**Small walking humanoid for teaching**

**Who needs it and why**
- Schools and clubs that teach programming and robotics to pupils from about 12.
- Pupils write a motion, see it carried out by a body like their own, and learn why it falls over.

**The product**
- A small humanoid robot with 17 powered axes.
- 2,000 a year.

**What it must do**
- Walk, squat, wave and dance from stored motions.
- Get up by itself after falling on its front.
- Hold a 100 g object between its hands.
- Turn its head and notice obstacles up to 3 m ahead.
- Carry on after falling over from standing, which will happen daily.

**Limits**
- Standing straight with its arms down, it fits a storage bay 420 mm high, 210 mm wide and 125 mm deep.
- No more than 2.0 kg with its battery, so that a pupil can lift it with one hand.
- One hour of mixed use per charge, at 22 W on average and 11.1 V nominal.

**Connections**
- It charges from the 18 V, 1.5 A adapter that the schools already have.
- It takes programs from a PC over USB.
- The main switch and the sockets can be reached with all covers on.

**Surroundings**
- Dry classrooms, on desks and hard floors.

**Service**
- A teacher can replace any actuator, any lead or the battery with hand tools and no soldering.

**Design reasoning**

**Seventeen axes, and where they go**

I first decide what the axes are for. Walking needs the weight moved sideways and forwards, so each leg gets hip roll, hip pitch, knee, ankle pitch and ankle roll. That makes ten. Each arm gets shoulder pitch, shoulder roll and elbow, and the head pans: 17. The alternative is to turn the legs about the vertical as well, and pay for it with the two elbows. But the elbows let the hands meet an object squarely, and fold under the body to push it up from the floor. I keep them, and accept that the robot turns poorly.

I set the mass at 1.89 kg, or 18.5 N. A leg below its hip roll axis comes to about 0.35 kg. On one foot, the standing hip roll holds the upper body (1.19 kg, 32 mm away) and the other leg (0.35 kg, 64 mm away): 9.81 × (1.19 × 0.032 + 0.35 × 0.064) = 0.59 N m. A 13 g micro servo stalls at 0.18 N m, so it is out for the limbs. A 57 g serial bus servo stalls at 1.67 N m, and I count on a third of that, 0.55 N m, for long holds. Sixteen of them weigh 0.91 kg, half the robot, so a servo more than 6 g heavier would break the 2.0 kg limit. The neck carries no weight about its axis, and takes the micro servo.

**The servo case as the bone**

A separate skeleton with its own bearings would repeat what the servo already has: a stiff case and a turning disc, or horn, at each end of its axis. So I screw brackets straight to cases and horns. A bracket that grips both horns spreads its load over 51.1 mm.

The brackets could be moulded in glass-filled nylon. That is about a ninth as stiff as aluminium, so a flat wall needs twice the thickness. The hip axes stand 64 mm apart, and a 1.5 mm aluminium bracket is 54.5 mm across. This leaves 6 mm between the screw heads of the two legs; 3 mm walls would halve it. I choose 5052-H32 sheet, which folds well: 1.5 mm for brackets, deck and feet, 1.2 mm for covers, head and hands, and 2 mm for torso plates and ties, which give an M2 thread five turns. Each fork has 0.2 mm of play a side for coat and bends, and its screws draw it shut.

**Legs**

Hip and ankle each join two axes at right angles. One cross-shaped blank with two cheeks up and two down sets them 43 mm apart, which leaves room for a plug and its lead above and below the web. Two yokes back to back would add a joint to the load path.

Thigh and shin are both 58 mm. Two servos tail to tail in a straight line need 60 mm, so in the thigh both lean forward, by 21° and 42°, inside one folded sleeve. In a squat with the knees at 110°, the knee stands 58 × sin 55° = 47.5 mm off the line from hip to ankle. Half the weight gives 9.3 N × 0.0475 m = 0.44 N m. On one foot, 0.55 N m allows the weight to pass just under 30 mm from the knee axis, and the stored poses have to respect that. With the upper body bent level and its arms hanging, its 1.19 kg lies about 100 mm from the hip pitch axes, or 0.58 N m each, which is too much for a long hold.

The ankle roll servo lies on its flank in the foot, tail outward, and its axis is 13.8 mm above the floor. Stood upright, its 30 mm tail would hit the cross's web 21 mm above. The foot is 107 × 74 mm and reaches further outward than inward, because only 13 mm is left between the feet. With all the weight at the toe the ankle pitch sees 18.5 × 0.055 = 1.02 N m, and with it at the outer edge the ankle roll sees 0.88 N m. Both are loads for moments only.

A 1 mm rubber sole grips. Dragging both feet apart at a friction of 0.9 would take 9.3 × 0.9 × 0.216 = 1.8 N m at each hip roll, more than stall. So no loaded foot is ever dragged; a straddle is stepped.

**Shoulders inside a 210 mm width**

A shoulder pitch servo outside the chest, forked at both ends, would put the hand's back at 52.5 + 54.5 + 22.5 + 11.4 = 141 mm from the middle, and the limit is 105. So that servo stands inside the chest and carries the arm on its driven horn alone, which brings the hand's back to 92 mm.

With 100 g at the fingertips, 169 mm out, either shoulder axis holds 0.17 N m, plus 0.07 for the arm's own 0.15 kg: 0.24 N m. The elbow holds 0.12. To squeeze 100 g at a friction of 0.3, each hand presses with 1.6 N, or 0.28 N m at the shoulder.

**A chest built round its contents**

The deck and its side walls are one U, which holds the shoulder servos and the neck servo. Front and rear plates screw to the hip servos and close the box. The pack lies in front in a strap with foam round it, and the controller stands on the back. The rear cover is open above, so a hand reaches the switch and the USB and charging sockets at the board's top edge, and open below for the leads.

The pack is a bought three-cell one, 11.1 V and 2.8 Ah: 31.1 Wh. One of 2 Ah would hold 22.2 Wh, only 1% over the hour's need, and worn to 80% it would last 48 minutes. A worn pack needs 22 / (0.8 × 11.1) = 2.5 Ah, and I add a tenth.

A fall on the chest could crush a soft cell and start a fire. So the cells sit in a hard polycarbonate case with 1.2 mm walls and 1.7 mm of room to swell. It is 26 mm thick, and the chest cover reaches 51.5 mm forward of the hip pitch axes to clear it and its strap.

The 18 V adapter feeds a charger on the controller, which gives the pack 1 A up to 12.6 V.

The servos are chained by plug-in leads, four chains a side. Three servos at a third of their 2 A stall current draw 2 A, which is what a lead's contact bears. A self-resetting fuse guards each chain. The knee's lead is clipped on both sides of the hip. The arm's lead is tied on both sides of the shoulder pitch axis, with its slack in a loop beside the back cover.

**Making 2,000**

Yokes and crosses come four to a robot, 8,000 a year each, which justifies progressive dies. The servo mounts are mirrored, 4,000 of each hand, so they stay with laser and brake like the rest of the sheet. Lips only 5 to 6.5 mm high are too short for an ordinary brake die and are turned up in a wiping die. The sheet pieces are powder-coated; the webs that are riveted together stay bare. Pads and soles are die-cut.

Assembly starts with the shoulder and neck servos in the deck. Then come rear plate, hip servos, front plate, pack and controller, legs, covers, arms and head. One screw, driven through a hole in the crown, holds the head.

**Against the brief**

- 17 axes: met.
- Size: met, at 372 × 184 × 109 mm in a bay of 420 × 210 × 125 mm. The toes reach 3.5 mm further forward than the chest.
- Mass: 1.89 kg, to be weighed. Against a soft 2 Ah pack, the larger cells, their hard case and the deeper chest cost about 55 + 25 + 10 = 90 g of that, and a servo may be only 6 g heavier, not 12.
- One hour at 22 W: met on rated energy, and to be tested in mixed use. Worn to 80%, the pack still gives 0.8 × 31.1 / 22 = 1.13 hours, or 68 minutes.
- 100 g held: met on torque, at 0.28 N m of the 0.55 a shoulder can hold; the grip on painted metal is to be tested.
- Adapter: its 27 W covers the 12.6 W of charging; to be tested. The brief doesn't give its plug. The socket takes the common 5.5 × 2.1 mm one, which has to be checked against a school's adapter.
- Main switch and sockets in reach: met; the switch's knob stands 2 mm above the deck, and the USB and charging sockets look up from just over 3 mm below it. The opening is 23.5 mm deep, and an adapter plug 11 mm thick keeps 7.6 mm from the rear plate and nearly 5 mm from the cover. Both plugs side by side are to be tested on the finished board.
- Service: met. Every servo is screwed in and every lead has plugs, though an arm's lead and the pack's extension also need their ties cut.
- Programs over USB: the controller has the socket, but loading isn't shown yet and has to be tested with the firmware.
- Squatting and waving: within 0.55 N m, at 0.44 for a knee bent 110° and 0.07 for a shoulder; the stored motions are to be tested.
- Turning the head: met, by 90° each way.
- Dry classrooms: no seals are needed; the soles' grip on desks and floors is to be tested.
- Walking, dancing, getting up, and ranging to 3 m with the bought ultrasonic module in the face: to be tested.
- Falls: to be tested. The pack's strap lies 0.4 mm behind the chest cover, and the shoulder's single horn takes every blow on the arm. The pack's hard case is there to keep a fall on the chest from crushing a cell and starting a fire, and before release it must be proved in drop tests.

Other weak spots come from my own choices and stay open. With the torso upright on one foot, the hip roll's 0.59 N m is over its long-hold torque, which is itself an estimate, so the poses tilt the torso over the foot and don't linger. That torque must be measured on a servo before release. With the upper body bent level each hip pitch bears 0.58 N m, so that pose can't be held for long either. A stalled hip or ankle servo brings the cross to about its yield in shear. So its 1.5 mm sheet must become 2 mm, which leaves just over half the stress, and the mass must be summed again. There is no brake, so the robot sags when switched off, and the instructions must have it laid down first. All sixteen servos stalled would draw 32 A against the pack's 20 A, and the fuses have to open. Some joints clear the body only because the controller limits them, and it must do so in pupils' own motions too.

design.py (build123d, millimetres) builds the pieces and their assembly, and ends with product, the parts list, where each made piece names the folder of its shop programs. Its other words: bodies: what moves as one, the first standing still; joins: how the copies of a body hold; joints: a tree, each at 0 in the pose drawn; flexible: thin and springy; cables: drawn only; order: each copy with the way it comes from, and how far; show: about six seconds of the product at work; yearly: how many are made in a year; spec: the ratings, loads, sizes and flows of such a product; drives: what moves each axis; tools: tool points with their payload; balances: it walks, flies, swims or balances. Part 1 of 3:

FILE: design.py
"""A 17-axis teaching humanoid: bus servos linked by folded, powder-coated aluminium sheet. It faces -y; its left is +x."""

import math
from collections import defaultdict

from build123d import *


# Sheet; the inside radius of each bend is one thickness
PLATE = 2  # torso plates and ties, which are tapped M2
SHEET = 1.5  # brackets, deck and feet
SKIN = 1.2  # covers, head and hands
RELIEF = 1.6  # slot beside a bend that ends inside a wall
SEAM_GAP = 0.2  # where a free edge meets another wall
M2, M2_BORE, M2_CLEAR, M2_LOOSE = 2, 2.2, 2.3, 2.6  # a loose hole takes up the tolerance of a bend
SCREW_EDGE = 4
FORK_PLAY = 0.2  # on each side of a servo in its bracket, for the coat and the bends; the screws draw it shut
SEAT_PLAY = 0.1  # room for the coat on a face that a servo stops on

# Bus servo: z is its axis toward the driven horn, x runs to its tail
SERVO_HEAD, SERVO_TAIL, SERVO_WIDE = 10, 30, 20.14
CASE_FACE = 18.5  # from the middle to each screwing face
HORN_FACE = 51.1 / 2
SEAMS = (8, -8)
CASE_CHAMFER, HORN_CHAMFER = 1, 0.6  # they lead the servo into its brackets
COLLAR_D, COLLAR_H = 15, 2
SPLINE_D, SPLINE_TEETH, SPLINE_TOP = 6, 25, 23.8  # 25-tooth hobby servo spline
IDLER_PIN_D = 5
HORN_D, HORN_T, HORN_PCD, HORN_SINK = 20, 4.5, 14, 0.9
PILOT, PILOT_DEEP = 1.6, 5.5  # for 2 mm self-tapping screws
CASE_ROW, CASE_PITCH = 20, 7.2
DRIVEN_HOLES = [(CASE_ROW, -CASE_PITCH), (CASE_ROW, CASE_PITCH), (CASE_ROW + CASE_PITCH, 0)]
TAIL_HOLES = [(CASE_ROW + CASE_PITCH, y) for y in (-CASE_PITCH, CASE_PITCH)]
NECK_HOLES = [(CASE_ROW - CASE_PITCH, y) for y in (-CASE_PITCH, CASE_PITCH)]
IDLER_HOLES = NECK_HOLES + TAIL_HOLES
PIP_X, PIP_D = 12.8, 3.2  # the ring round a gear pin's seat in the gear cover
SOCKET_X, SOCKET_Z, SOCKET_DEEP = 2.5, -12.5, 4.8
CONTACT, CONTACT_H = 0.5, 3.4  # a header's square pins
PLUG_PITCH, PLUG_T, PLUG_H, SHROUD_T = 2, 3.3, 6.8, 4.5  # JST PH: PHR plug and B-PH-K header

# Yoke, servo mount and cross
CHEEK = 21
CASE_FORK, HORN_FORK = CASE_FACE + FORK_PLAY, HORN_FACE + FORK_PLAY  # from the middle to the inside of a cheek
ACCESS_D = 8
SHOULDER_REACH, YOKE_REACH = 22.5, 21.5  # from the axis to the outside of the web
PLUG_WAY = (10, 5)  # the notch in a mount's lip, and the gap between its web and the servo's tail: a PH plug (7.8 x 4.5) passes
MOUNT_REACH = SERVO_TAIL + PLUG_WAY[1] + SHEET
LINK = YOKE_REACH + MOUNT_REACH  # upper arm and shin
WEB_HOLES, WEB_TURN = [(0, -14), (0, 14)], 45
LEAD_EYE_D, WEB_RIVET_AT = 10, (4, 8)  # a plug passes the eye, and the rivets keep 1.5 diameters from it
WEB_RIVET_D, WEB_RIVET_HEAD, WEB_RIVET_HOLE_D = 2.5, (4.4, 1.5), 2.6
YOKE_LIP, YOKE_LIP_HALF = 5, 23.2
MOUNT_EYE_D, MOUNT_LIP_HALF = 7.5, 16
YOKE_WINDOW = (8.2, 6, 5)  # in the shoulder yoke's rear corner: its height, and its reach into web and cheek
YOKE_TIE_Y, TIE_SLOT = 18, (2, 3.2)  # behind the pitch axis
CROSS = 43  # between a cross's roll and pitch axes
CROSS_BLEND, CROSS_EYE_D = 12, 13
CROSS_HOLE_AT, CROSS_HOLE_PITCH, CROSS_HOLE_D = 15, 8, 3.6

# Thigh: both servos lean forward of the line from hip to knee
THIGH, HIP_SERVO_LEAN, KNEE_SERVO_LEAN = 58, 21, 42
SLEEVE_FRONT = SERVO_WIDE / 2 + SEAT_PLAY + SHEET
SLEEVE_BACK, SLEEVE_TOP, SLEEVE_END, SLEEVE_BACK_END = 10.2, 17, 53, 45

# Hand: lengths from the elbow axis, heights from the back of the hand
HAND_BACK, HAND_TOP, KNUCKLE = SERVO_WIDE / 2 + SEAT_PLAY + SKIN, 22, 88
CUFF_HIGH, CUFF_END, WRIST_HIGH, WRIST = 21.6, 37.5, 6, (50.5, 65)
THUMB_ROOT, THUMB_TIP, THUMB_R = 77, [(81.5, 24), (88, 17.5)], 4.3
HAND_WINDOW, HAND_WINDOW_WIDE = (52.5, 67, 72.5), 15
HAND_HOLE_D, HAND_HOLES = 3.5, [(38, 0), (81.5, 0), (81.5, 7.3), (81.5, -7.3)]
FINGER_BEND, FINGER_LONG, TIP_BEND, TIP_LONG = 33, 24.5, 40, 9
FINGER_PITCH, FINGER_GAP, FINGER_GAP_FROM, FINGER_GAP_TO = 11, 6, 5, 5

# Left foot, from the ankle roll axis: x outward, y backward
FOOT_TOP, PAD = -11.3, 1
FOOT_IN, FOOT_OUT, TOE, HEEL, TOE_WIDE = -25.5, 48.5, -55, 52, 36
RIM_ENDS, RIM_LOW, RIM_HIGH, RIM_EAR, RIM_SLOPE = (-46, 44), 10, 12, 24, 9
RIM_SLOT, RIM_SLOT_IN, RIM_SLOT_UP = (10, 3), 15, 7.7
TAB_X, TAB_HIGH, FOOT_LIP_X, FOOT_LIP = (9.8, 29.8), 15.5, (-SERVO_HEAD - SEAT_PLAY, 33.5), 5.5
SEAT_X, SEAT_BEND = -0.5, 14  # the flap that the servo lies on
SOLE = FOOT_TOP - SHEET - PAD

# Torso, from midway between the hip roll axes
HIP_X, SHOULDER_Z = 32, 71
SIDE_X, DECK_Z, WAIST_Z = 52.5, 88, 35
DECK_HALF = CASE_FACE - SEAM_GAP
SHOULDER_SERVO_X = SIDE_X - SHEET - CASE_FACE
SHOULDER_X = SHOULDER_SERVO_X + HORN_FACE + SHOULDER_REACH
SIDE_WINDOW = 17  # square above, pointed below
DECK_SCREW, DECK_HOLE = (46, 12), (7.7, 1.7)
COVER_SCREW_Y, COVER_SCREW_Z = 25.5, (44, 82)
PELVIS_Z, PELVIS_HALF, HIP_SLOT, HIP_SLOT_Z, HORN_ROOM, PRONG = -7, 18.5, 6, (12.5, 21), (9.5, 6.5), (42.5, 7.5)
PELVIS_HOLE, BELLY_HOLE_Z = (10, -1.5), 19.5
LEAD_WINDOW = (12, 8, 2)  # a grommet's opening and its corners; an XT30 plug passes
PACK_LEAD_AT, REAR_LEAD_Z, NECK_LEAD_Z = (14, 23), 21, 66.5
WINDOW_LANE = (4, 1.6)  # four leads pass the rear grommet at its corners, beside the pack's extension
GRIP_BORE, ARM_LEAD_AT, GRIP_SLIT, GRIP_EAR = 3, (37, 53), 3, (16, 43.5)  # an arm's grommet, its y and z, and the ear round it
CLIP_T, CLIP_WIDE, CLIP_REACH, CLIP_AT = 0.8, 5, 5.5, (7, 2)  # the P-clips on a knee's lead, and the upper one's screw
GROMMET_WALL, GROMMET_LIP = 0.8, 1.8
PLUG_WINDOW_AT, PLUG_WINDOW = (21, 62), (14, 20)
TIE_SCREW_X, TIE_SCREW_Z = (28, 34), 82.5
TIE_Z = (40.5, 74.5, 83, 86)  # foot, underside and top of the bends, top of the arms
CHEST_Y, CHEST_HALF, CHEST_FACET, CHEST_TIP_Z, CHEST_CORNER_Z = 51.5, 40, 31, 15.5, 30
NOTCH_HALF, NOTCH_Z, TAB_SLANT = 23, 80.5, 2.5
BEAT_Z, BEAT_HALF, BEAT_FOOT, BEAT_PEAK, BEAT_INNER_PEAK, BEAT_WIDE = 61.5, 31.5, 6.5, (3.1, 12), 7.8, 1.3
BACK_Y, BACK_HALF, BACK_FACET = 54, 44, 35
BACK_FOOT, BACK_CORNER_Z = (30, 24), 30  # the back cover's lower edge
BACK_LIP, LIP_SLOT, LIP_SLOT_PITCH = 10, (19, 2.6), 26
VENT, VENTS, VENT_PITCH, VENT_Z = (44, 2.6), 5, 6, 58

# Pack in the chest: three 7.3 x 45 x 80 cells and their protection board in a hard case with 1.2 walls, 31.1 Wh in 110 cm3.
# The case leaves the cells 1.7 to swell
BATTERY, STRAP_TOP = (88, 26, 48), 82
FOAM_PAD, FACE_SET = (78, 47, 1.5), 1.1  # a pad on each face of the pack, and its thickness squeezed; the two yield 1.4 more in a fall
EDGE_PAD, EDGE_SET = (58, 13, 2), 1.35  # one pad under the strap's top leg, and two on its shelf
BUFFER, BUFFER_Z = (28, 10, 6), 62  # a block of foam at each end, backed by the front plate's flange
FACET_PAD, FACET_PAD_AT = (46, 8, 1), 4.8  # in the chest cover, over each front corner of the pack; its middle, from the facet's bend
STRAP_HALF, STRAP_TOP_HALF, STRAP_SCREW, STRAP_SLOT = 24, 22, (14.5, 85), 6.5
SHELF_HALF, STRAP_FOOT_HALF, STRAP_WAIST, STRAP_LOW_SCREW_Z = 33, 5, 5, 24
PACK_SOCKET_Y, PACK_SOCKET_LONG, PACK_WAIST = -30.8, 10.4, (6.5, 0.8, 0.4)  # its moulded waist: behind the mouth, deep at the ends, deep on the flats

# Controller on the back
BOARD, BOARD_R, BOARD_T, BOARD_Z, STANDOFF = (90, 56), 3, 1.6, 56, 5
BOARD_HOLES = [(x, y) for x in (-41, 41) for y in (-24, 22)]
PORTS = {  # x to each side, y and turn of the socket that feeds each chain of servos
    "hip": (30, -23, 0),
    "shoulder": (18, -23, 0),
    "arm": (39.5, 8.5, 90),
    "knee": (39.5, -16.5, 90),
}
POWER_PORT, NECK_PORT, EYE_PORT, RADIO_PORT, SWITCH_AT = (0, -23), (-13, 23), (-22, 14), (9, 14.6), (-27.5, 24.5)
USB_PORT, CHARGING_PORT = (21.5, 25), (33.5, 21.3)  # 12 apart, so that both plugs go in side by side
PINS = {  # count, pitch, hole and pin of each kind of socket
    "Bus": (3, PLUG_PITCH, 0.75, 0.5),
    "Sensor": (4, PLUG_PITCH, 0.75, 0.5),
    "Power": (2, 5, 1.8, 1.6),
    "Neck": (3, 2.54, 1, 0.64),
    "Radio": (4, 2.54, 1, 0.64),
    "USB": (2, 8, 0.8, 0.6),
    "Charging": (2, 6, 1.8, 1.6),
}
TAIL = 3.4  # of a socket's pins, below its body
SOCKET_H = 6  # JST PH header
POWER_SOCKET, POWER_PLUG_H = (10.2, 5.2, 8), 6  # XT30
NECK_PLUG, NECK_KEY, NECK_FLOOR, NECK_SOCKET_H = (7.9, 2.7, 14), 0.8, 2.5, 8.5  # J-type servo plug with its key, and its header
RADIO, RADIO_BAR = (12, 18, 1.2), (10.2, 2.5, 2.5)  # the module's board, and the bar of its pins
SWITCH_LUGS, SWITCH_PITCH = (12, 1.5), 3  # pitch and hole
SWITCH, SWITCH_KNOB, SWITCH_THROW = (13, 7, 7), (4, 6, 4), 4
USB_SOCKET, USB_MOUTH, USB_TONGUE = (8.9, 7.3, 3.2), (8.3, 2.6, 6.2), (6.7, 0.7)  # USB-C; the mouth's width, height and depth
CHARGING_SOCKET, CHARGING_BORE = (9, 14.4, 11), (6.5, 6.2, 2, 9.5)  # the bore's height above the board, its diameter, its pin and its depth

# Leads
CORE_D, PACK_LEAD_D = 1.2, 2  # over the insulation of 0.35 and 1.25 mm2
GRIP_D = 2.4  # a clip or tie closes to this on a lead's three cores, which pack into 2.6
TIE_W, TIE_T, TIE_HEAD = 2.5, 1, (5, 4.7, 3.6)  # cable tie 2.5 x 100

# Neck servo: z is its axis, from the underside of its ears
NECK_Y, NECK_SPACER = -3, 6
MICRO, MICRO_AXIS, MICRO_TOP = (12.2, 22.8, 22.7), 6.1, 7.8
MICRO_EARS, MICRO_EAR_T, MICRO_HOLES = 32.3, 2.5, (-8.6, 19.2)
MICRO_COLLAR_D, MICRO_COLLAR_H, MICRO_GEAR = 11.6, 4, (6.6, 5.6)
MICRO_SPLINE_D, MICRO_SPLINE_TEETH, MICRO_SPLINE_H = 4.8, 21, 3.5
NECK_HORN_D, NECK_HORN_T, NECK_HORN_SCREW = 17.5, 2, 6.5
DECK_LOBE, EAR_NOTCH = (12, 7.6), (8, 4)  # the deck carries the rear ear on a lobe, and the rear plate makes room for it
HEAD_Z = 95.5
EAR_Z = DECK_Z - SHEET - NECK_SPACER - MICRO_EAR_T

# Head, from the neck axis at the underside of its foot
FACE_Y, CHIN_Z, BROW_Z, CROWN_Z = -25.5, 13.5, 49, 60.5
CHIN_BEND, BROW_BEND, TEMPLE_BEND = 30, 60, 45
STRIP_HALF, HEAD_HALF, FOOT_END, CROWN_END = 15.5, 27.5, 13, 34.5
WING_ROOT, WING_TIP, EAR_LONG, EAR_END = (18, 46.5), (23, 42), 21, 10
CHEEK_FRONT, CHEEK_Z, CHEEK_REAR, JAW_END, JAW_LONG, JAW_TIP = -22, 20.5, 27.5, 10, 9.5, (-19, 5)
TEMPLE_Y, NAPE_Z = (-1.5, 28.5), 29
CROWN_HOLE_D = 6  # on the neck axis, so that a straight driver reaches the head's screw
GILL_AT, GILL, GILL_PITCH, GILL_SLANT = (4, 35), (13, 3.2), 8.2, 27
EYE_Z, EYE_PITCH, EYE_HOLE_D, EYE_BRIDGE = 33, 25.5, 17.5, 13
EYE_D, EYE_FRONT_D, EYE_LENS_D, EYE_OUT, EYE_BOX = 16.5, 15.5, 13, 6.3, (19, 19)
RIVET_Y, RIVET_D, RIVET_HEAD_D, RIVET_LONG = -9.5, 3, 6, 6.5
RIVET_GRIP, RIVET_BARB_D, RIVET_SLIT = 4, 3.8, 1

LEAN_BACK, HEAD_TURN = 5, 4
SIDES = {"right": -1, "left": 1}
POSE = {
    "right": {"shoulder pitch": 0, "shoulder roll": 26.5, "elbow": -17.5, "hip roll": 5.5, "hip pitch": -4, "knee": 21.5},
    "left": {"shoulder pitch": -4, "shoulder roll": 29, "elbow": -19.5, "hip roll": 8, "hip pitch": -4, "knee": 23.5},
}


# ---- Sheet-metal features


def sin(angle):
    return math.sin(math.radians(angle))


def cos(angle):
    return math.cos(math.radians(angle))


def tan(angle):
    return math.tan(math.radians(angle))


class Outline(BaseSketchObject):
    """A closed outline through corners (x, y), or (x, y, radius) where they are rounded."""

    def __init__(self, *corners, mode=Mode.ADD):
        if sum(a[0] * b[1] - b[0] * a[1] for a, b in zip(corners, corners[1:] + corners[:1])) < 0:
            corners = corners[::-1]
        face = Face(Wire.make_polygon([c[:2] for c in corners]))
        for x, y, radius in (c for c in corners if len(c) == 3):
            face = face.fillet_2d(radius, [face.vertices().sort_by_distance((x, y, 0))[0]])
        super().__init__(face, 0, None, mode)


def both(*corners):
    """Half an outline and its mirror image in the y axis."""
    return [*corners, *[(-c[0], *c[1:]) for c in corners[::-1] if c[0]]]


def setback(angle, t):
    """From a bend's sharp corner to where its radius begins, on the outside of the bend or, if the angle is negative, the inside."""
    return (2 * t if angle > 0 else t) * tan(abs(angle) / 2)


def fold(wall, at, heading, span, angle, t):
    """Adds a bend to the wall that stands on the plane `wall`. The sharp corner passes through `at`; the wall runs into it along `heading`.
    Gives the flange's plane: origin on the corner, x along the bend (as `span`), y away from it."""
    corner = wall.location * Pos(*at) * Rot(0, 0, heading - 90)
    start = corner * Pos(0, -setback(angle, t), 0)
    section = Face(Wire.make_polygon([(span[0], 0, 0), (span[1], 0, 0), (span[1], 0, t), (span[0], 0, t)]))
    axis = Axis((0, 0, 2 * t), (1, 0, 0)) if angle > 0 else Axis((0, 0, -t), (-1, 0, 0))
    add(Solid.revolve(section, abs(angle), axis).moved(start))
    return Plane(corner * Rot(angle, 0, 0))


def either(half):
    return -half, half


def horn_holes(turn=0):
    return PolarLocations(HORN_PCD / 2, 4, turn)


PLATE_BEND, BEND, THIN_BEND = (setback(90, t) for t in (PLATE, SHEET, SKIN))


# ---- Limb brackets


def horn_cheek(plane, reach):
    """A round-ended cheek that takes a horn; its axis lies `reach` from the corner."""
    with BuildSketch(plane) as cheek:
        Outline(*both((CHEEK / 2, BEND), (CHEEK / 2, reach)))
        with Locations((0, reach)):
            Circle(CHEEK / 2)
            Circle(ACCESS_D / 2, mode=Mode.SUBTRACT)
            with horn_holes():
                Circle(M2_CLEAR / 2, mode=Mode.SUBTRACT)
    return cheek.sketch


def bracket_web(plane, half, lip_half, lip_high, eye_d, holes, hole_d, notch=0):
    """The web of a yoke or mount: an eye in its middle, four holes round that, one toward each end, and a lip along each side.
    A `notch` parts one lip beside the eye."""
    lips = [(1, (-lip_half, -notch / 2)), (1, (notch / 2, lip_half))] if notch else [(1, either(lip_half))]
    with BuildPart() as web:
        with BuildSketch(plane):
            Rectangle(CHEEK - 2 * BEND, 2 * (half - BEND))
            Circle(eye_d / 2, mode=Mode.SUBTRACT)
            with Locations(*holes):
                Circle(hole_d / 2, mode=Mode.SUBTRACT)
            with Locations(*WEB_HOLES):
                Circle(M2_CLEAR / 2, mode=Mode.SUBTRACT)
        extrude(amount=SHEET)
        for way, (start, end) in [*lips, (-1, either(lip_half))]:
            with BuildSketch(fold(plane, (way * CHEEK / 2, 0), 90 - way * 90, (start, end), 90, SHEET)):
                Outline((start, BEND), (end, BEND), (end, lip_high, 1), (start, lip_high, 1))
            extrude(amount=SHEET)
    return web.part


YOKE_WEB, SHOULDER_WEB, MOUNT_WEB = (Plane((reach, 0, 0), (0, -1, 0), (-1, 0, 0)) for reach in (YOKE_REACH, SHOULDER_REACH, MOUNT_REACH))
RIVET_HOLES = [(x, y) for x in either(WEB_RIVET_AT[0]) for y in either(WEB_RIVET_AT[1])]
WEB_RIVETS = RIVET_HOLES[1:3]


def yoke_with(plane, eye_d, holes, hole_d):
    """Straddles a servo's two horns, about z."""
    half = HORN_FORK + SHEET
    web = bracket_web(plane, half, YOKE_LIP_HALF, YOKE_LIP, eye_d, holes, hole_d)
    with BuildPart() as yoke:
        add(web)
        for way in (1, -1):
            cheek = fold(plane, (0, way * half), way * 90, either(CHEEK / 2), 90, SHEET)
            extrude(horn_cheek(cheek, plane.origin.X), SHEET)
    return yoke.part


def make_yoke():
    """Elbow and knee. It is riveted to a servo mount; the two webs meet bare, masked against the coat."""
    return yoke_with(YOKE_WEB, LEAD_EYE_D, RIVET_HOLES, WEB_RIVET_HOLE_D)


def make_shoulder_yoke():
    """Its web is screwed to the shoulder pitch servo's horn. The arm's lead comes in through the rear corner, and is tied to the bar between two slots."""
    blank = yoke_with(SHOULDER_WEB, ACCESS_D, [hole.position for hole in horn_holes(WEB_TURN).local_locations], M2_CLEAR)
    half, (high, in_web, in_cheek) = HORN_FORK + SHEET, YOKE_WINDOW
    with BuildPart() as yoke:
        add(blank)
        with BuildSketch(SHOULDER_WEB):
            with Locations((0, -half)):
                RectangleRounded(high, 2 * in_web, 1)
            with Locations((0, -YOKE_TIE_Y)), GridLocations(GRIP_D + TIE_SLOT[0], 0, 2, 1):
                RectangleRounded(*TIE_SLOT, 0.3)
        extrude(amount=BEND, mode=Mode.SUBTRACT)
        with BuildSketch(Plane.XY.offset(-half)):
            with Locations((SHOULDER_REACH, 0)):
                RectangleRounded(2 * in_cheek, high, 1)
        extrude(amount=BEND, mode=Mode.SUBTRACT)
    return yoke.part


def make_servo_mount():
    """Left upper arm and shin. It holds a servo's tail, which stands on its lips, and a yoke is riveted to its web.
    With the servo in place, a lead's plug goes through the eye and out by the notch in the hidden lip."""
    half, lip_high, eye = CASE_FORK + SHEET, MOUNT_REACH - SERVO_TAIL, MOUNT_REACH - CASE_ROW
    web = bracket_web(MOUNT_WEB, half, MOUNT_LIP_HALF, lip_high, LEAD_EYE_D, RIVET_HOLES, WEB_RIVET_HOLE_D, PLUG_WAY[0])
    with BuildPart() as mount:
        add(web)
        for way, holes in ((1, DRIVEN_HOLES + [(CASE_ROW - CASE_PITCH, 0)]), (-1, IDLER_HOLES)):
            cheek = fold(MOUNT_WEB, (0, way * half), way * 90, either(CHEEK / 2), 90, SHEET)
            with BuildSketch(cheek):
                if way > 0:
                    Outline(*both((CHEEK / 2, BEND), (CHEEK / 2, eye)))
                    with Locations((0, eye)):
                        Circle(CHEEK / 2)
                else:
                    Outline(*both((CHEEK / 2, BEND), (CHEEK / 2, eye + CHEEK / 2, 1)))
                with Locations((0, eye)):
                    Circle(MOUNT_EYE_D / 2, mode=Mode.SUBTRACT)
                with Locations(*[(y, MOUNT_REACH - x) for x, y in holes]):
                    Circle(M2_CLEAR / 2, mode=Mode.SUBTRACT)
            extrude(amount=SHEET)
    return mount.part


def make_right_servo_mount():
    left = make_servo_mount()
    with BuildPart() as mount:
        add(left)
        mirror(about=Plane.XZ, mode=Mode.REPLACE)
    return mount.part


CROSS_WEB = Plane(((CROSS + SHEET) / 2, 0, 0), (0, -1, 0), (-1, 0, 0))


def make_cross():
    """Hip and ankle: two cheeks take a servo about z, the other two take one about y, at x = CROSS."""
    half, reach = HORN_FORK + SHEET, (CROSS + SHEET) / 2
    arm, width = half - BEND, CHEEK / 2
    with BuildPart() as cross:
        with BuildSketch(CROSS_WEB):
            Outline(*both((width, -arm), (width, -width, CROSS_BLEND), (arm, -width), (arm, width), (width, width, CROSS_BLEND), (width, arm)))
            Circle(CROSS_EYE_D / 2, mode=Mode.SUBTRACT)
        extrude(amount=SHEET)
        for web in (CROSS_WEB, Plane((reach - SHEET, 0, 0), (0, 0, 1), (1, 0, 0))):
            for way in (1, -1):
                cheek = fold(web, (0, way * half), way * 90, either(width), 90, SHEET)
                extrude(horn_cheek(cheek, reach), SHEET)
                with BuildSketch(cheek):
                    with Locations(*[(x, reach - CROSS_HOLE_AT) for x in either(CROSS_HOLE_PITCH / 2)]):
                        Circle(CROSS_HOLE_D / 2)
                extrude(amount=SHEET, mode=Mode.SUBTRACT)
    return cross.part


# The thigh's two servos: x runs from hip to knee, y forward
HIP_SERVO = Rot(0, 0, HIP_SERVO_LEAN)
KNEE_SERVO = Pos(THIGH, 0, 0) * Rot(0, 0, 180 - KNEE_SERVO_LEAN)
SLEEVE_FACE = Plane(HIP_SERVO * Plane((0, SLEEVE_FRONT, 0), (1, 0, 0), (0, -1, 0)).location)
OUTER_SLEEVE_HOLES = [(lean * Pos(*hole)).position for lean, holes in ((HIP_SERVO, DRIVEN_HOLES), (KNEE_SERVO, DRIVEN_HOLES[1:])) for hole in holes]
INNER_SLEEVE_HOLES = [(lean * Pos(*hole)).position for lean in (HIP_SERVO, KNEE_SERVO) for hole in TAIL_HOLES]


def make_thigh_sleeve():
    """Joins the hip pitch and knee servos tail to tail; the one's flank and the other's corner stop on its front.
    Both sides carry every hole, so it serves either leg."""
    half, deep = CASE_FORK + SHEET, SLEEVE_FRONT + SLEEVE_BACK
    with BuildPart() as sleeve:
        with BuildSketch(SLEEVE_FACE):
            Outline((SLEEVE_TOP, 0), (SLEEVE_END, 0), (SLEEVE_END, half - BEND), (SLEEVE_TOP, half - BEND))
        extrude(amount=SHEET)
        side = fold(SLEEVE_FACE, (0, half), 90, (SLEEVE_TOP, SLEEVE_END), 90, SHEET)
        with BuildSketch(side):
            Outline((SLEEVE_TOP, BEND), (SLEEVE_END, BEND), (SLEEVE_BACK_END, deep, 1.5), (SLEEVE_TOP, deep, 1.5))
        extrude(amount=SHEET)
        with BuildSketch(Plane.XY.offset(CASE_FORK)):
            with Locations(*OUTER_SLEEVE_HOLES, *INNER_SLEEVE_HOLES):
                Circle(M2_CLEAR / 2)
        extrude(amount=SHEET, mode=Mode.SUBTRACT)
        mirror(about=Plane.XY)
    return sleeve.part


HAND_PLANE = Plane((0, HAND_BACK, 0), (0, 0, -1), (0, -1, 0))
HAND_SCREWS = DRIVEN_HOLES[2:] + TAIL_HOLES


def make_hand():
    """A channel over the elbow servo's tail, with a thumb on each flange and four fingers joined at their tips. It serves either arm."""
    half = CASE_FORK + SKIN
    flat, knuckle, joint = half - THIN_BEND, setback(FINGER_BEND, SKIN), setback(TIP_BEND, SKIN)
    top, bottom, point = HAND_WINDOW
    with BuildPart() as hand:
        with BuildSketch(HAND_PLANE):
            notch = THUMB_ROOT + RELIEF
            Outline(*both((flat, HAND_TOP), (flat, notch, 0.6), (half - 1, notch, 0.6), (half - 1, KNUCKLE - knuckle)))
            Outline(*both((HAND_WINDOW_WIDE / 2, top, 0.6), (HAND_WINDOW_WIDE / 2, bottom, 0.6), (0, point, 0.6)), mode=Mode.SUBTRACT)
            with Locations(*[(across, along) for along, across in HAND_HOLES]):
                Circle(HAND_HOLE_D / 2, mode=Mode.SUBTRACT)
        extrude(amount=SKIN)
        profile = [(HAND_TOP, THIN_BEND), (HAND_TOP, CUFF_HIGH, 2), (CUFF_END, CUFF_HIGH, 2), (WRIST[0], WRIST_HIGH, 2), (WRIST[1], WRIST_HIGH, 2)]
        profile += [(*THUMB_TIP[0], THUMB_R), (*THUMB_TIP[1], THUMB_R), (THUMB_ROOT, THIN_BEND)]
        for way in (1, -1):
            flange = fold(HAND_PLANE, (-way * half, 0), 90 + way * 90, sorted((way * HAND_TOP, way * THUMB_ROOT)), 90, SKIN)
            with BuildSketch(flange):
                Outline(*[(way * c[0], *c[1:]) for c in profile])
                with Locations(*[(way * x, HAND_BACK - y) for x, y in HAND_SCREWS]):
                    Circle(M2_CLEAR / 2, mode=Mode.SUBTRACT)
            extrude(amount=SKIN)
        fingers = fold(HAND_PLANE, (0, KNUCKLE), 90, either(half - 1), FINGER_BEND, SKIN)
        with BuildSketch(fingers):
            Outline(*both((half - 1, knuckle), (half - 1, FINGER_LONG - joint)))
        extrude(amount=SKIN)
        tips = fold(fingers, (0, FINGER_LONG), 90, either(half - 1), TIP_BEND, SKIN)
        with BuildSketch(tips):
            Outline(*both((half - 1, joint), (half - 1, TIP_LONG, 1.5)))
        extrude(amount=SKIN)
        for plane, start, end in ((fingers, FINGER_GAP_FROM, FINGER_LONG + 2), (tips, -2, FINGER_GAP_TO)):
            with BuildSketch(plane):
                with Locations((0, (start + end) / 2)), GridLocations(FINGER_PITCH, 0, 3, 1):
                    RectangleRounded(FINGER_GAP, end - start, 0.6)
            extrude(amount=2 * SKIN, both=True, mode=Mode.SUBTRACT)
    return hand.part


# ---- Feet

FOOT_PLANE = Plane.XY.offset(FOOT_TOP - SHEET)
FOOT_SCREWS = [(CASE_ROW + CASE_PITCH, 0), (CASE_ROW, -CASE_PITCH)]
HEEL_SCREWS = [NECK_HOLES[0], TAIL_HOLES[0]]


def sole_outline(inner, outer):
    middle, (front, rear) = (FOOT_IN + FOOT_OUT) / 2, RIM_ENDS
    toe = [(middle - TOE_WIDE / 2, TOE, 4), (middle + TOE_WIDE / 2, TOE, 4)]
    heel = [(middle + TOE_WIDE / 2, HEEL, 4), (middle - TOE_WIDE / 2, HEEL, 4)]
    return [(inner, front), *toe, (outer, front), (outer, rear), *heel, (inner, rear)]


def make_left_foot():
    """A plate with two upturned rims. Two tabs, two lips and a flap are lanced from under the ankle roll servo:
    the servo lies on the flap, which takes the robot's weight, stops on the inner lip, and is screwed to the tabs."""
    front, rear = RIM_ENDS
    middle, half = (front + rear) / 2, (rear - front) / 2
    (head, tail), (tab_from, tab_to), lip_half = FOOT_LIP_X, TAB_X, CASE_FACE - RELIEF
    turn, seat_long = setback(SEAT_BEND, SHEET), (SHEET * (1 - cos(SEAT_BEND)) - SERVO_WIDE / 2 - FOOT_TOP) / sin(SEAT_BEND)
    with BuildPart() as foot:
        with BuildSketch(FOOT_PLANE):
            Outline(*sole_outline(FOOT_IN + BEND, FOOT_OUT - BEND))
            for start, end, past in ((head - BEND, SEAT_X + turn, RELIEF), (tab_from, tail + BEND, 0)):
                with Locations(((start + end) / 2, 0)):
                    Rectangle(end - start, 2 * CASE_FACE, mode=Mode.SUBTRACT)
                with Locations(*[((start - past + end + RELIEF) / 2, y) for y in either(lip_half + RELIEF / 2)]):
                    SlotOverall(end - start + past + RELIEF, RELIEF, mode=Mode.SUBTRACT)
            with Locations(((tab_from + tab_to) / 2, 0)):
                Rectangle(tab_to - tab_from, 2 * (CASE_FORK + BEND), mode=Mode.SUBTRACT)
            with Locations((tab_from - RELIEF / 2, 0), (tab_to + RELIEF / 2, 0)):
                SlotOverall(2 * (CASE_FORK + BEND + RELIEF), RELIEF, rotation=90, mode=Mode.SUBTRACT)
        extrude(amount=SHEET)
        for x, heading in ((FOOT_OUT, 0), (FOOT_IN, 180)):
            rim = fold(FOOT_PLANE, (x, middle), heading, either(half), 90, SHEET)
            with BuildSketch(rim):
                ear = [(half - RIM_SLOPE, RIM_HIGH, 4), (half - RIM_EAR, RIM_HIGH, 1), (half - RIM_EAR - (RIM_HIGH - RIM_LOW), RIM_LOW, 1)]
                Outline(*both((half, BEND), (half, RIM_HIGH / 2, 3), *ear))
                if x == FOOT_OUT:
                    with Locations(*[(u, RIM_SLOT_UP) for u in either(half - RIM_SLOT_IN)]):
                        SlotOverall(*RIM_SLOT, mode=Mode.SUBTRACT)
            extrude(amount=SHEET)
        for x, heading in ((tail, 180), (head, 0)):
            lip = fold(FOOT_PLANE, (x, 0), heading, either(lip_half), 90, SHEET)
            with BuildSketch(lip):
                Outline(*both((lip_half, BEND), (lip_half, FOOT_LIP, 1.5)))
            extrude(amount=SHEET)
        with BuildSketch(fold(FOOT_PLANE, (SEAT_X, 0), 180, either(lip_half), SEAT_BEND, SHEET)):
            Outline(*both((lip_half, turn), (lip_half, seat_long, 1)))
        extrude(amount=SHEET)
        for way, holes in ((1, FOOT_SCREWS + HEEL_SCREWS), (-1, HEEL_SCREWS)):
            tab = fold(FOOT_PLANE, (0, -way * CASE_FORK), way * 90, sorted((way * tab_from, way * tab_to)), 90, SHEET)
            with BuildSketch(tab):
                Outline((way * tab_from, BEND), (way * tab_to, BEND), (way * tab_to, TAB_HIGH, 1.5), (way * tab_from, TAB_HIGH, 1.5))
                with Locations(*[(way * x, y - FOOT_TOP + SHEET) for x, y in holes]):
                    Circle(M2_CLEAR / 2, mode=Mode.SUBTRACT)
            extrude(amount=SHEET)
    return foot.part


def make_right_foot():
    left = make_left_foot()
    with BuildPart() as foot:
        add(left)
        mirror(about=Plane.YZ, mode=Mode.REPLACE)
    return foot.part


def make_sole_pad():
    """Self-adhesive rubber; turned over, the one outline serves the right foot."""
    with BuildPart() as pad:
        with BuildSketch():
            Outline(*sole_outline(FOOT_IN + 1, FOOT_OUT - 1))
        extrude(amount=PAD)
    return pad.part


# ---- Torso

DECK_PLANE = Plane((0, 0, DECK_Z), (-1, 0, 0), (0, 0, -1))
DECK_SCREWS = [(x, y) for x in either(DECK_SCREW[0]) for y in either(DECK_SCREW[1])]
NECK_SCREWS = [(0, NECK_Y + y) for y in MICRO_HOLES]


def make_deck():
    """Top deck and both side walls. The shoulder servos' collars look through the sides, the neck servo's through the top."""
    with BuildPart() as deck:
        with BuildSketch(DECK_PLANE):
            Rectangle(2 * (SIDE_X - BEND), 2 * DECK_HALF)
            with Locations(NECK_SCREWS[1]):
                RectangleRounded(*DECK_LOBE, 2.5)
            with Locations((0, NECK_Y)):
                Circle(MICRO_COLLAR_D / 2 + 0.3, mode=Mode.SUBTRACT)
            with Locations((0, NECK_Y + MICRO_GEAR[0])):
                Circle(MICRO_GEAR[1] / 2 + 0.4, mode=Mode.SUBTRACT)
            with Locations(*DECK_SCREWS, *NECK_SCREWS):
                Circle(M2_LOOSE / 2, mode=Mode.SUBTRACT)
            with Locations(*[(x, DECK_HOLE[1]) for x in either(DECK_HOLE[0])]):
                Circle(M2_CLEAR / 2, mode=Mode.SUBTRACT)
        extrude(amount=SHEET)
        for way in (1, -1):
            side = fold(DECK_PLANE, (way * SIDE_X, 0), 90 - way * 90, either(DECK_HALF), 90, SHEET)
            with BuildSketch(side):
                Outline(*both((DECK_HALF, BEND), (DECK_HALF, DECK_Z - WAIST_Z, 1)))
                with Locations((0, DECK_Z - SHOULDER_Z)):
                    half = SIDE_WINDOW / 2
                    Outline(*both((half, -half, 1), (half, half * tan(22.5), 1), (0, half / cos(45), 0.8)), mode=Mode.SUBTRACT)
                with Locations((0, DECK_Z - SHOULDER_Z + CASE_ROW + CASE_PITCH)):
                    Circle(M2_CLEAR / 2, mode=Mode.SUBTRACT)
            extrude(amount=SHEET)
    return deck.part


PLATE_Y = -CASE_FACE - PLATE
PLATE_PLANE = Plane((0, PLATE_Y, 0), (-1, 0, 0), (0, 1, 0))
STANDOFFS = [(x, BOARD_Z + y) for x, y in BOARD_HOLES]
CLIP_SCREWS = [(x, CLIP_AT[1]) for x in either(CLIP_AT[0])]
STRAP_SCREWS = [(x, STRAP_SCREW[1]) for x in either(STRAP_SCREW[0])] + [(0, STRAP_LOW_SCREW_Z)]
FRONT_WINDOWS = [PACK_LEAD_AT]  # seen from outside
REAR_WINDOWS = [(0, REAR_LEAD_Z), (0, NECK_LEAD_Z)]


def opening(window, more, mode=Mode.ADD):
    """A grommet's opening, grown by `more` all round."""
    long, wide, corner = window
    return RectangleRounded(long + 2 * more, wide + 2 * more, corner + more, mode=mode)


def torso_plate(rear):
    """Front or rear plate, drawn as the front one: it narrows to the pelvis and is cut away round the hip horns.
    Its side flanges take a cover's screws, its top tabs the deck's. An ear on each rear flange holds an arm's grommet."""
    flange_x, top = SIDE_X - SKIN, DECK_Z - SHEET
    edge, inner = flange_x - PLATE_BEND, top - PLATE_BEND
    low, high = WAIST_Z + RELIEF, inner - PLATE
    tab_screw, cover_screw = -PLATE_Y - DECK_SCREW[1], COVER_SCREW_Y + PLATE_Y
    tab_from, tab_to, tab_long = DECK_SCREW[0] - 7, SIDE_X - BEND, tab_screw + SCREW_EDGE
    with BuildPart() as plate:
        with BuildSketch(PLATE_PLANE):
            (left, right), (mouth, end) = (HIP_X + x for x in either(HIP_SLOT / 2)), HIP_SLOT_Z
            hip_slot = [(HIP_X - HORN_ROOM[0], HORN_ROOM[1], 2), (left, mouth, 1), (left, end, 0.8), (right, end, 0.8), (right, mouth, 1)]
            pelvis = [(0, PELVIS_Z), (PELVIS_HALF, PELVIS_Z, 1), *hip_slot, (right + mouth - PRONG[1], PRONG[1], 1), (*PRONG, 1)]
            waist = [(flange_x - 0.3, WAIST_Z - 0.4, 0.6), (edge - 1, WAIST_Z - 0.4, 0.6), (edge - 1, low, 0.6), (edge, low)]
            crest = [(edge, inner), (tab_from - RELIEF, inner), (tab_from - RELIEF, top, 0.6)]
            notch_x, notch_z = EAR_NOTCH[0], EAR_Z - EAR_NOTCH[1]
            tongue = [(STRAP_TOP_HALF, top, 0.4), (STRAP_TOP_HALF, DECK_Z, 0.6), (0, DECK_Z)]
            neck = [(notch_x, top, 1), (notch_x, notch_z, 1), (0, notch_z)] if rear else tongue
            Outline(*pelvis, *waist, *crest, *neck)
            hip = DRIVEN_HOLES + IDLER_HOLES if not rear else IDLER_HOLES
            with Locations(PELVIS_HOLE, *[(HIP_X + y, x) for x, y in hip]):
                Circle(M2_CLEAR / 2, mode=Mode.SUBTRACT)
            with Locations(*[(x, TIE_SCREW_Z) for x in TIE_SCREW_X]):
                Circle(M2_LOOSE / 2, mode=Mode.SUBTRACT)
            if rear:
                with Locations(PLUG_WINDOW_AT):
                    RectangleRounded(*PLUG_WINDOW, 3, mode=Mode.SUBTRACT)
        extrude(amount=PLATE)
        flange = fold(PLATE_PLANE, (flange_x - PLATE, 0), 0, (-high, -low), -90, PLATE)
        with BuildSketch(flange):
            end = cover_screw + SCREW_EDGE
            grip, (wide, tip) = (-ARM_LEAD_AT[1], ARM_LEAD_AT[0] + PLATE_Y), GRIP_EAR
            below, above = grip[0] + wide / 2, grip[0] - wide / 2
            ear = [(below, end, 1.5), (below, tip + PLATE_Y, 3), (above, tip + PLATE_Y, 3), (above, end, 1.5)] if rear else []
            Outline((-low, PLATE), (-low, end, 1.5), *ear, (1 - top, end, 1.5), (1 - top, PLATE, 1))
            if rear:
                with Locations(grip):
                    Circle(GRIP_BORE / 2 + GROMMET_WALL, mode=Mode.SUBTRACT)
                    Rectangle(GRIP_SLIT, wide, align=(Align.CENTER, Align.MIN), mode=Mode.SUBTRACT)
            with Locations(*[(-z, cover_screw) for z in COVER_SCREW_Z]):
                Circle(M2 / 2, mode=Mode.SUBTRACT)
        extrude(amount=PLATE)
        tab = fold(PLATE_PLANE, (0, top), 90, (tab_from, edge), 90, PLATE)
        with BuildSketch(tab):
            Outline((tab_from, PLATE_BEND), (edge, PLATE_BEND), (tab_to, PLATE_BEND + tab_to - edge), (tab_to, tab_long, 1), (tab_from, tab_long, 1))
            with Locations((DECK_SCREW[0], tab_screw)):
                Circle(M2 / 2, mode=Mode.SUBTRACT)
        extrude(amount=PLATE)
        mirror(about=Plane.YZ)
        with BuildSketch(PLATE_PLANE):
            with Locations(*(STANDOFFS + CLIP_SCREWS if rear else STRAP_SCREWS)):
                Circle(M2 / 2)
            if not rear:
                with Locations((0, BELLY_HOLE_Z)):
                    Circle(M2_CLEAR / 2)
            with Locations(*[(-x, z) for x, z in (REAR_WINDOWS if rear else FRONT_WINDOWS)]):
                opening(LEAD_WINDOW, GROMMET_WALL)
        extrude(amount=PLATE, mode=Mode.SUBTRACT)
    return plate.part


def make_front_plate():
    return torso_plate(rear=False)


def make_rear_plate():
    return torso_plate(rear=True)


TIE_PLANE = Plane((SHOULDER_SERVO_X - CASE_FACE - PLATE, 0, 0), (0, 1, 0), (1, 0, 0))


def make_shoulder_tie():
    """Holds a shoulder servo's idler side, and reaches to both torso plates with a tapped arm each."""
    foot, arm, top, high = TIE_Z
    root, flat = TIE_PLANE.origin.X, CASE_FACE - PLATE_BEND
    with BuildPart() as tie:
        with BuildSketch(TIE_PLANE):
            Outline(*both((CHEEK / 2, foot, 2), (CHEEK / 2, arm - 12, 3), (flat, arm - 5, 3), (flat, top)))
            with Locations((0, SHOULDER_Z)):
                Circle(COLLAR_D / 2 + 0.2, mode=Mode.SUBTRACT)
            with Locations(*[(y, SHOULDER_Z - x) for x, y in IDLER_HOLES]):
                Circle(M2_CLEAR / 2, mode=Mode.SUBTRACT)
        extrude(amount=PLATE)
        for way in (1, -1):
            flange = fold(TIE_PLANE, (-way * CASE_FACE, 0), 90 + way * 90, sorted((way * arm, way * top)), 90, PLATE)
            with BuildSketch(flange):
                start, end = TIE_SCREW_X[0] - root - SCREW_EDGE, TIE_SCREW_X[1] - root + SCREW_EDGE
                crank = [(top, start - (high - top), 2), (high, start, 2), (high, end, 2), (arm, end, 2)]  # it rises above the pack
                Outline((way * arm, PLATE_BEND), (way * top, PLATE_BEND), *[(way * c[0], *c[1:]) for c in crank])
                with Locations(*[(way * TIE_SCREW_Z, x - root) for x in TIE_SCREW_X]):
                    Circle(M2 / 2, mode=Mode.SUBTRACT)
            extrude(amount=PLATE)
    return tie.part


def cover_side(front, half, depth, angle, corner_z):
    """A cover's facet and side, on the side of -x in its front's plane. Gives the facet's sketch and the side's plane and length."""
    wide, turn, square = (SIDE_X - half) / cos(angle), setback(angle, SKIN), setback(90 - angle, SKIN)
    facet = fold(front, (-half, 0), 180, (corner_z, DECK_Z), angle, SKIN)
    with BuildSketch(facet) as sketch:
        Outline((corner_z, turn), (DECK_Z, turn), (DECK_Z, wide - square), (WAIST_Z, wide - square))
    side = fold(facet, (0, wide), 90, (WAIST_Z, DECK_Z), 90 - angle, SKIN)
    return sketch.sketch, side, square, depth - wide * sin(angle)


CHEST_PLANE = Plane((0, -CHEST_Y, 0), (-1, 0, 0), (0, 1, 0))

def make_chest_cover():
    """Pointed below and notched above, with a heartbeat slot, faceted sides and two top tabs that run back to the deck."""
    flat, top = CHEST_HALF - setback(CHEST_FACET, SKIN), DECK_Z - THIN_BEND
    tab_to, deep = flat - RELIEF, CHEST_Y - CASE_FACE - 0.1
    with BuildPart() as cover:
        with BuildSketch(CHEST_PLANE):
            notch = [(-NOTCH_HALF + RELIEF, top), (-NOTCH_HALF + RELIEF, top + 1.6, 0.5), (0, NOTCH_Z)]
            Outline((0, CHEST_TIP_Z), (-flat, CHEST_CORNER_Z), (-flat, top), *notch)
        extrude(amount=SKIN)
        facet, side, start, long = cover_side(CHEST_PLANE, CHEST_HALF, deep, CHEST_FACET, CHEST_CORNER_Z)
        extrude(facet, SKIN, dir=facet.faces()[0].normal_at())
        with BuildSketch(side):
            Outline((WAIST_Z, start), (DECK_Z, start), (DECK_Z, long, 0.6), (WAIST_Z, long, 0.6))
            with Locations(*[(z, long - deep + CHEST_Y - COVER_SCREW_Y) for z in COVER_SCREW_Z]):
                Circle(M2_LOOSE / 2, mode=Mode.SUBTRACT)
        extrude(amount=SKIN)
        tab = fold(CHEST_PLANE, (0, DECK_Z), 90, (-tab_to, -NOTCH_HALF), 90, SKIN)
        with BuildSketch(tab):
            out, slant, step = SIDE_X - SKIN - SEAM_GAP, CHEST_HALF + TAB_SLANT, THIN_BEND + RELIEF / 2
            corner = [(-tab_to, step, 0.5), (-slant, step), (-out, step + (out - slant) * tan(CHEST_FACET), 1)]
            Outline((-NOTCH_HALF, THIN_BEND), (-tab_to, THIN_BEND), *corner, (-out, deep, 0.6), (-NOTCH_HALF, deep, 0.6))
        extrude(amount=SKIN)
        mirror(about=Plane.YZ)
        with BuildSketch(CHEST_PLANE):
            (peak_x, peak_z), w = BEAT_PEAK, BEAT_WIDE / 2
            peak = [(peak_x + 0.4, peak_z), (peak_x - 0.4, peak_z), (-peak_x, -BEAT_INNER_PEAK)]  # its point is blunt
            trace = [(BEAT_HALF, -w), (BEAT_HALF, w), (BEAT_FOOT, w), *peak, (1 - BEAT_FOOT, w)]
            Outline(*[(way * x, BEAT_Z + way * z) for way in (1, -1) for x, z in trace])
        extrude(amount=SKIN, mode=Mode.SUBTRACT)
    return cover.part


BACK_PLANE = Plane((0, -BACK_Y, 0), (-1, 0, 0), (0, 1, 0))


def make_back_cover():
    """Guards the controller; drawn facing forward, like the chest cover. It is open above for the switch and sockets, and below for the leads."""
    flat, top = BACK_HALF - setback(BACK_FACET, SKIN), DECK_Z - THIN_BEND
    lip_to, deep = flat - RELIEF, BACK_Y - CASE_FACE - 0.1
    with BuildPart() as cover:
        with BuildSketch(BACK_PLANE):
            Outline((0, BACK_FOOT[1]), (-BACK_FOOT[0], BACK_FOOT[1], 6), (-flat, BACK_CORNER_Z), (-flat, top), (0, top))
            with Locations((0, VENT_Z)), GridLocations(0, VENT_PITCH, 1, VENTS):
                SlotOverall(*VENT, mode=Mode.SUBTRACT)
        extrude(amount=SKIN)
        facet, side, start, long = cover_side(BACK_PLANE, BACK_HALF, deep, BACK_FACET, BACK_CORNER_Z)
        extrude(facet, SKIN, dir=facet.faces()[0].normal_at())
        with BuildSketch(side):
            (y, z), origin, room = ARM_LEAD_AT, long - deep + BACK_Y, GRIP_BORE / 2 + GROMMET_LIP + SEAM_GAP
            low, high, back = z - room, z + room, y + room
            notch = [(high, long, 1), (high, origin - back, 3), (low, origin - back, 3), (low, long, 1)]  # round an arm's grommet
            Outline((WAIST_Z, start), (DECK_Z, start), (DECK_Z, long, 0.6), *notch, (WAIST_Z, long, 0.6))
            with Locations(*[(z, origin - COVER_SCREW_Y) for z in COVER_SCREW_Z]):
                Circle(M2_LOOSE / 2, mode=Mode.SUBTRACT)
        extrude(amount=SKIN)
        lip = fold(BACK_PLANE, (0, DECK_Z), 90, (-lip_to, 0), 90, SKIN)
        with BuildSketch(lip):
            Outline((0, THIN_BEND), (-lip_to, THIN_BEND), (-lip_to, BACK_LIP, 2), (0, BACK_LIP))
            with Locations((0, BACK_LIP - 2 - LIP_SLOT[1] / 2)), GridLocations(LIP_SLOT_PITCH, 0, 3, 1):
                SlotOverall(*LIP_SLOT, mode=Mode.SUBTRACT)
        extrude(amount=SKIN)
        mirror(about=Plane.YZ)
    return cover.part


STRAP_DEEP, STRAP_HIGH = 2 * FACE_SET + BATTERY[1] + SKIN, BATTERY[2] + 3 * EDGE_SET + 2 * SKIN
STRAP_Z, BATTERY_Z = STRAP_TOP - STRAP_HIGH / 2, STRAP_TOP - SKIN - EDGE_SET - BATTERY[2] / 2
STRAP_PLANE = Plane((0, PLATE_Y - STRAP_DEEP, STRAP_Z), (-1, 0, 0), (0, 1, 0))
SOCKET_TIE_X, SOCKET_NECK = SHELF_HALF - PACK_WAIST[0], POWER_SOCKET[0] - 2 * PACK_WAIST[1]


def make_battery_strap():
    """A hat section that holds the pack between foam pads. Its lower leg is a wide shelf, whose foot narrows beside the grommet.
    The shelf's right wing has a notch and a slot for the tie that holds the pack's socket."""
    half, root, wing, rear = STRAP_HIGH / 2, STRAP_DEEP - THIN_BEND, THIN_BEND + RELIEF / 2, STRAP_DEEP - STRAP_WAIST
    shelf = [(STRAP_HALF, wing, 0.5), (SHELF_HALF, wing, 2), (SHELF_HALF, rear, 2), (STRAP_FOOT_HALF, rear, 1.5)]
    with BuildPart() as strap:
        with BuildSketch(STRAP_PLANE):
            Rectangle(2 * STRAP_HALF, STRAP_HIGH - 2 * THIN_BEND)
        extrude(amount=SKIN)
        for way, step, wide, screw_z in ((1, [], STRAP_TOP_HALF, STRAP_SCREW[1]), (-1, shelf, STRAP_FOOT_HALF, STRAP_LOW_SCREW_Z)):
            leg = fold(STRAP_PLANE, (0, way * half), way * 90, either(STRAP_HALF), 90, SKIN)
            with BuildSketch(leg):
                Outline(*both((STRAP_HALF, THIN_BEND), *step, (wide, root)))
            extrude(amount=SKIN)
            with BuildSketch(fold(leg, (0, STRAP_DEEP - SKIN), 90, either(wide), -90, SKIN)):
                Outline(*both((wide, SKIN), (wide, abs(screw_z - STRAP_Z) - half + 3, 2)))
            extrude(amount=SKIN)
        with BuildSketch(Plane.XY.offset(STRAP_Z - half)):
            with Locations((-SOCKET_TIE_X, PACK_SOCKET_Y)), GridLocations(0, SOCKET_NECK + TIE_SLOT[0], 1, 2):
                RectangleRounded(*TIE_SLOT[::-1], 0.3)
        extrude(amount=SKIN, mode=Mode.SUBTRACT)
        # Each upper screw's slot runs down through the bend and on along the top leg
        with BuildSketch(Plane.XZ.offset(-PLATE_Y)):
            with Locations(STRAP_SCREWS[2]):
                Circle(M2_LOOSE / 2)
            with Locations(*[(x, z - STRAP_SLOT / 2) for x, z in STRAP_SCREWS[:2]]):
                SlotCenterToCenter(STRAP_SLOT, M2_LOOSE, rotation=90)
        extrude(amount=THIN_BEND, mode=Mode.SUBTRACT)
        with BuildSketch(Plane.XY.offset(STRAP_TOP)):
            with Locations(*[(x, PLATE_Y) for x, _ in STRAP_SCREWS[:2]]):
                SlotOverall(2 * STRAP_SLOT, M2_LOOSE, rotation=90)
        extrude(amount=-SKIN, mode=Mode.SUBTRACT)
    return strap.part


def foam(long, wide, thick):
    with BuildPart() as pad:
        with BuildSketch():
            RectangleRounded(long, wide, 3)
        extrude(amount=thick)
    return pad.part


def make_battery_pad():
    return foam(*FOAM_PAD)


def make_facet_pad():
    return foam(*FACET_PAD)


def make_strap_pad():
    return foam(*EDGE_PAD)


def make_battery_buffer():
    """Stops the pack sideways in a fall."""
    return foam(*BUFFER)


BOARD_SOCKETS = [("Bus", (side * x, y), turn) for x, y, turn in PORTS.values() for side in (1, -1)]
BOARD_SOCKETS += [("Power", POWER_PORT, 0), ("Neck", NECK_PORT, 0), ("Sensor", EYE_PORT, 0), ("Radio", RADIO_PORT, 0)]
BOARD_SOCKETS += [("USB", USB_PORT, 0), ("Charging", CHARGING_PORT, 0)]


def pin_row(kind):
    count, pitch = PINS[kind][:2]
    return GridLocations(pitch, 0, count, 1)


def make_controller_board():
    with BuildPart() as board:
        with BuildSketch():
            RectangleRounded(*BOARD, BOARD_R)
            with Locations(*BOARD_HOLES):
                Circle(M2_BORE / 2, mode=Mode.SUBTRACT)
            with Locations(SWITCH_AT), GridLocations(SWITCH_LUGS[0], 0, 2, 1):
                Circle(SWITCH_LUGS[1] / 2, mode=Mode.SUBTRACT)
            for kind, at, turn in BOARD_SOCKETS:
                with Locations(Location(at, turn)), pin_row(kind):
                    Circle(PINS[kind][2] / 2, mode=Mode.SUBTRACT)
        extrude(amount=BOARD_T)
    return board.part


# ---- Head

FACE_PLANE = Plane((0, FACE_Y, 0), (-1, 0, 0), (0, 1, 0))
NECK_HORN_SCREWS = [(x, 0) for x in either(NECK_HORN_SCREW)]


def goggles(diameter, bridge):
    """Two rounds at the eyes' pitch, joined by a hollow-sided bridge."""
    x, r = EYE_PITCH / 2, diameter / 2
    hollow = (x**2 + bridge**2 / 4 - r**2) / (2 * r - bridge)
    share = r / (r + hollow)
    u, v = x * (1 - share), (hollow + bridge / 2) * share
    corners = [(u, v), (x + r, 0), (u, -v), (0, -bridge / 2), (-u, -v), (-x - r, 0), (-u, v), (0, bridge / 2), (u, v)][::-1]
    return Face(Wire([Edge.make_three_point_arc(*corners[k : k + 3]) for k in (0, 2, 4, 6)]))


def make_head_shell():
    """One blank: foot, chin, face, forehead and crown in a strip, with ears on the face and temples, cheeks and jaws on the crown.
    A rivet through each cheek and ear closes it."""
    chin, brow, crest, temple = (setback(a, SKIN) for a in (CHIN_BEND, BROW_BEND, 90 - BROW_BEND, TEMPLE_BEND))
    heel, ear_x, strip = setback(90 - CHIN_BEND, SKIN), HEAD_HALF - SKIN - SEAM_GAP, (0, STRIP_HALF)
    chin_long, brow_long = CHIN_Z / cos(CHIN_BEND), (CROWN_Z - BROW_Z) / cos(BROW_BEND)
    foot_y, crown_y = FACE_Y + chin_long * sin(CHIN_BEND), FACE_Y + brow_long * sin(BROW_BEND)
    crown_x = STRIP_HALF + temple
    temple_long = (HEAD_HALF - crown_x) / cos(TEMPLE_BEND)
    cheek_top = CROWN_Z - temple_long * sin(TEMPLE_BEND)
    with BuildPart() as head:
        with BuildSketch(FACE_PLANE):
            wing = [(STRIP_HALF, WING_ROOT[0], 1), (ear_x - THIN_BEND, WING_TIP[0]), (ear_x - THIN_BEND, WING_TIP[1]), (STRIP_HALF, WING_ROOT[1], 1)]
            Outline((0, CHIN_Z + chin), (STRIP_HALF, CHIN_Z + chin), *wing, (STRIP_HALF, BROW_Z - brow), (0, BROW_Z - brow))
            with Locations((0, EYE_Z)):
                add(goggles(EYE_HOLE_D, EYE_BRIDGE), mode=Mode.SUBTRACT)
        extrude(amount=SKIN)
        ear = fold(FACE_PLANE, (ear_x, 0), 0, (-WING_TIP[1], -WING_TIP[0]), 90, SKIN)
        with BuildSketch(ear):
            Outline((-WING_TIP[1], THIN_BEND), (-WING_TIP[0], THIN_BEND), (EAR_END / 2 - EYE_Z, EAR_LONG, 3), (-EAR_END / 2 - EYE_Z, EAR_LONG, 3))
            with Locations((-EYE_Z, RIVET_Y - FACE_Y)):
                Circle(RIVET_D / 2 + 0.1, mode=Mode.SUBTRACT)
        extrude(amount=SKIN)

        plane = fold(FACE_PLANE, (0, CHIN_Z), -90, (-STRIP_HALF, 0), CHIN_BEND, SKIN)
        with BuildSketch(plane):
            Outline((0, chin), (-STRIP_HALF, chin), (-STRIP_HALF, chin_long - heel), (0, chin_long - heel))
        extrude(amount=SKIN)
        foot = fold(plane, (0, chin_long), 90, (-STRIP_HALF, 0), 90 - CHIN_BEND, SKIN)
        with BuildSketch(foot):
            Outline((0, heel), (-STRIP_HALF, heel), (-STRIP_HALF, FOOT_END - foot_y, 2), (0, FOOT_END - foot_y))
        extrude(amount=SKIN)

        plane = fold(FACE_PLANE, (0, BROW_Z), 90, strip, BROW_BEND, SKIN)
        with BuildSketch(plane):
            Outline((0, brow), (STRIP_HALF, brow), (STRIP_HALF, brow_long - crest), (0, brow_long - crest))
        extrude(amount=SKIN)
        crown = fold(plane, (0, brow_long), 90, strip, 90 - BROW_BEND, SKIN)
        with BuildSketch(crown):
            Outline((0, crest), (STRIP_HALF, crest), (STRIP_HALF, CROWN_END - crown_y), (0, CROWN_END - crown_y))
        extrude(amount=SKIN)

        # from here on x runs forward from the neck axis
        root = (-CROWN_END, -crown_y - crest - 0.6)
        plane = fold(crown, (crown_x, -crown_y), 0, root, TEMPLE_BEND, SKIN)
        with BuildSketch(plane):
            Outline((root[0], temple), (root[1], temple), (-TEMPLE_Y[0], temple_long - temple), (-TEMPLE_Y[1], temple_long - temple))
        extrude(amount=SKIN)
        cheek = fold(plane, (0, temple_long), 90, (-TEMPLE_Y[1], -TEMPLE_Y[0]), 90 - TEMPLE_BEND, SKIN)
        with BuildSketch(cheek):
            jaw_y = cheek_top - CHEEK_Z - temple
            front = [(-TEMPLE_Y[0], temple), (-CHEEK_FRONT, cheek_top - WING_TIP[1], 1), (-CHEEK_FRONT, jaw_y)]
            Outline(*front, (-JAW_END, jaw_y), (-CHEEK_REAR, cheek_top - NAPE_Z, 1), (-TEMPLE_Y[1], temple))
            with Locations(*[(-GILL_AT[0], cheek_top - GILL_AT[1] + k * GILL_PITCH) for k in (-1, 0, 1)]):
                SlotOverall(*GILL, rotation=GILL_SLANT, mode=Mode.SUBTRACT)
            with Locations((-RIVET_Y, cheek_top - EYE_Z)):
                Circle(RIVET_D / 2 + 0.1, mode=Mode.SUBTRACT)
        extrude(amount=SKIN)
        jaw = fold(cheek, (0, cheek_top - CHEEK_Z), 90, (-JAW_END, -CHEEK_FRONT), TEMPLE_BEND, SKIN)
        with BuildSketch(jaw):
            tip = [(-JAW_TIP[0], JAW_LONG / 2, 2), (-JAW_TIP[0], JAW_LONG, 1), (-JAW_TIP[1], JAW_LONG, 2)]
            Outline((-JAW_END, temple), (-CHEEK_FRONT, temple), *tip)
        extrude(amount=SKIN)
        mirror(about=Plane.YZ)
        with BuildSketch():
            Circle(M2_CLEAR / 2)
            with Locations(*NECK_HORN_SCREWS):
                Circle(M2 / 2)
        extrude(amount=SKIN, mode=Mode.SUBTRACT)
        with Locations((0, 0, CROWN_Z)):
            Hole(CROWN_HOLE_D / 2, SKIN)
    return head.part


# ---- Bought units

UP = (Align.CENTER, Align.CENTER, Align.MIN)
DOWN = (Align.CENTER, Align.CENTER, Align.MAX)
SOCKETS = {  # the floor of each bus socket; z points out, x along its three pins
    "head": Plane((SOCKET_DEEP - SERVO_HEAD, 0, SOCKET_Z), (0, 1, 0), (-1, 0, 0)),
    1: Plane((SOCKET_X, SERVO_WIDE / 2 - SOCKET_DEEP, SOCKET_Z), (1, 0, 0), (0, 1, 0)),
    -1: Plane((SOCKET_X, SOCKET_DEEP - SERVO_WIDE / 2, SOCKET_Z), (1, 0, 0), (0, -1, 0)),
}
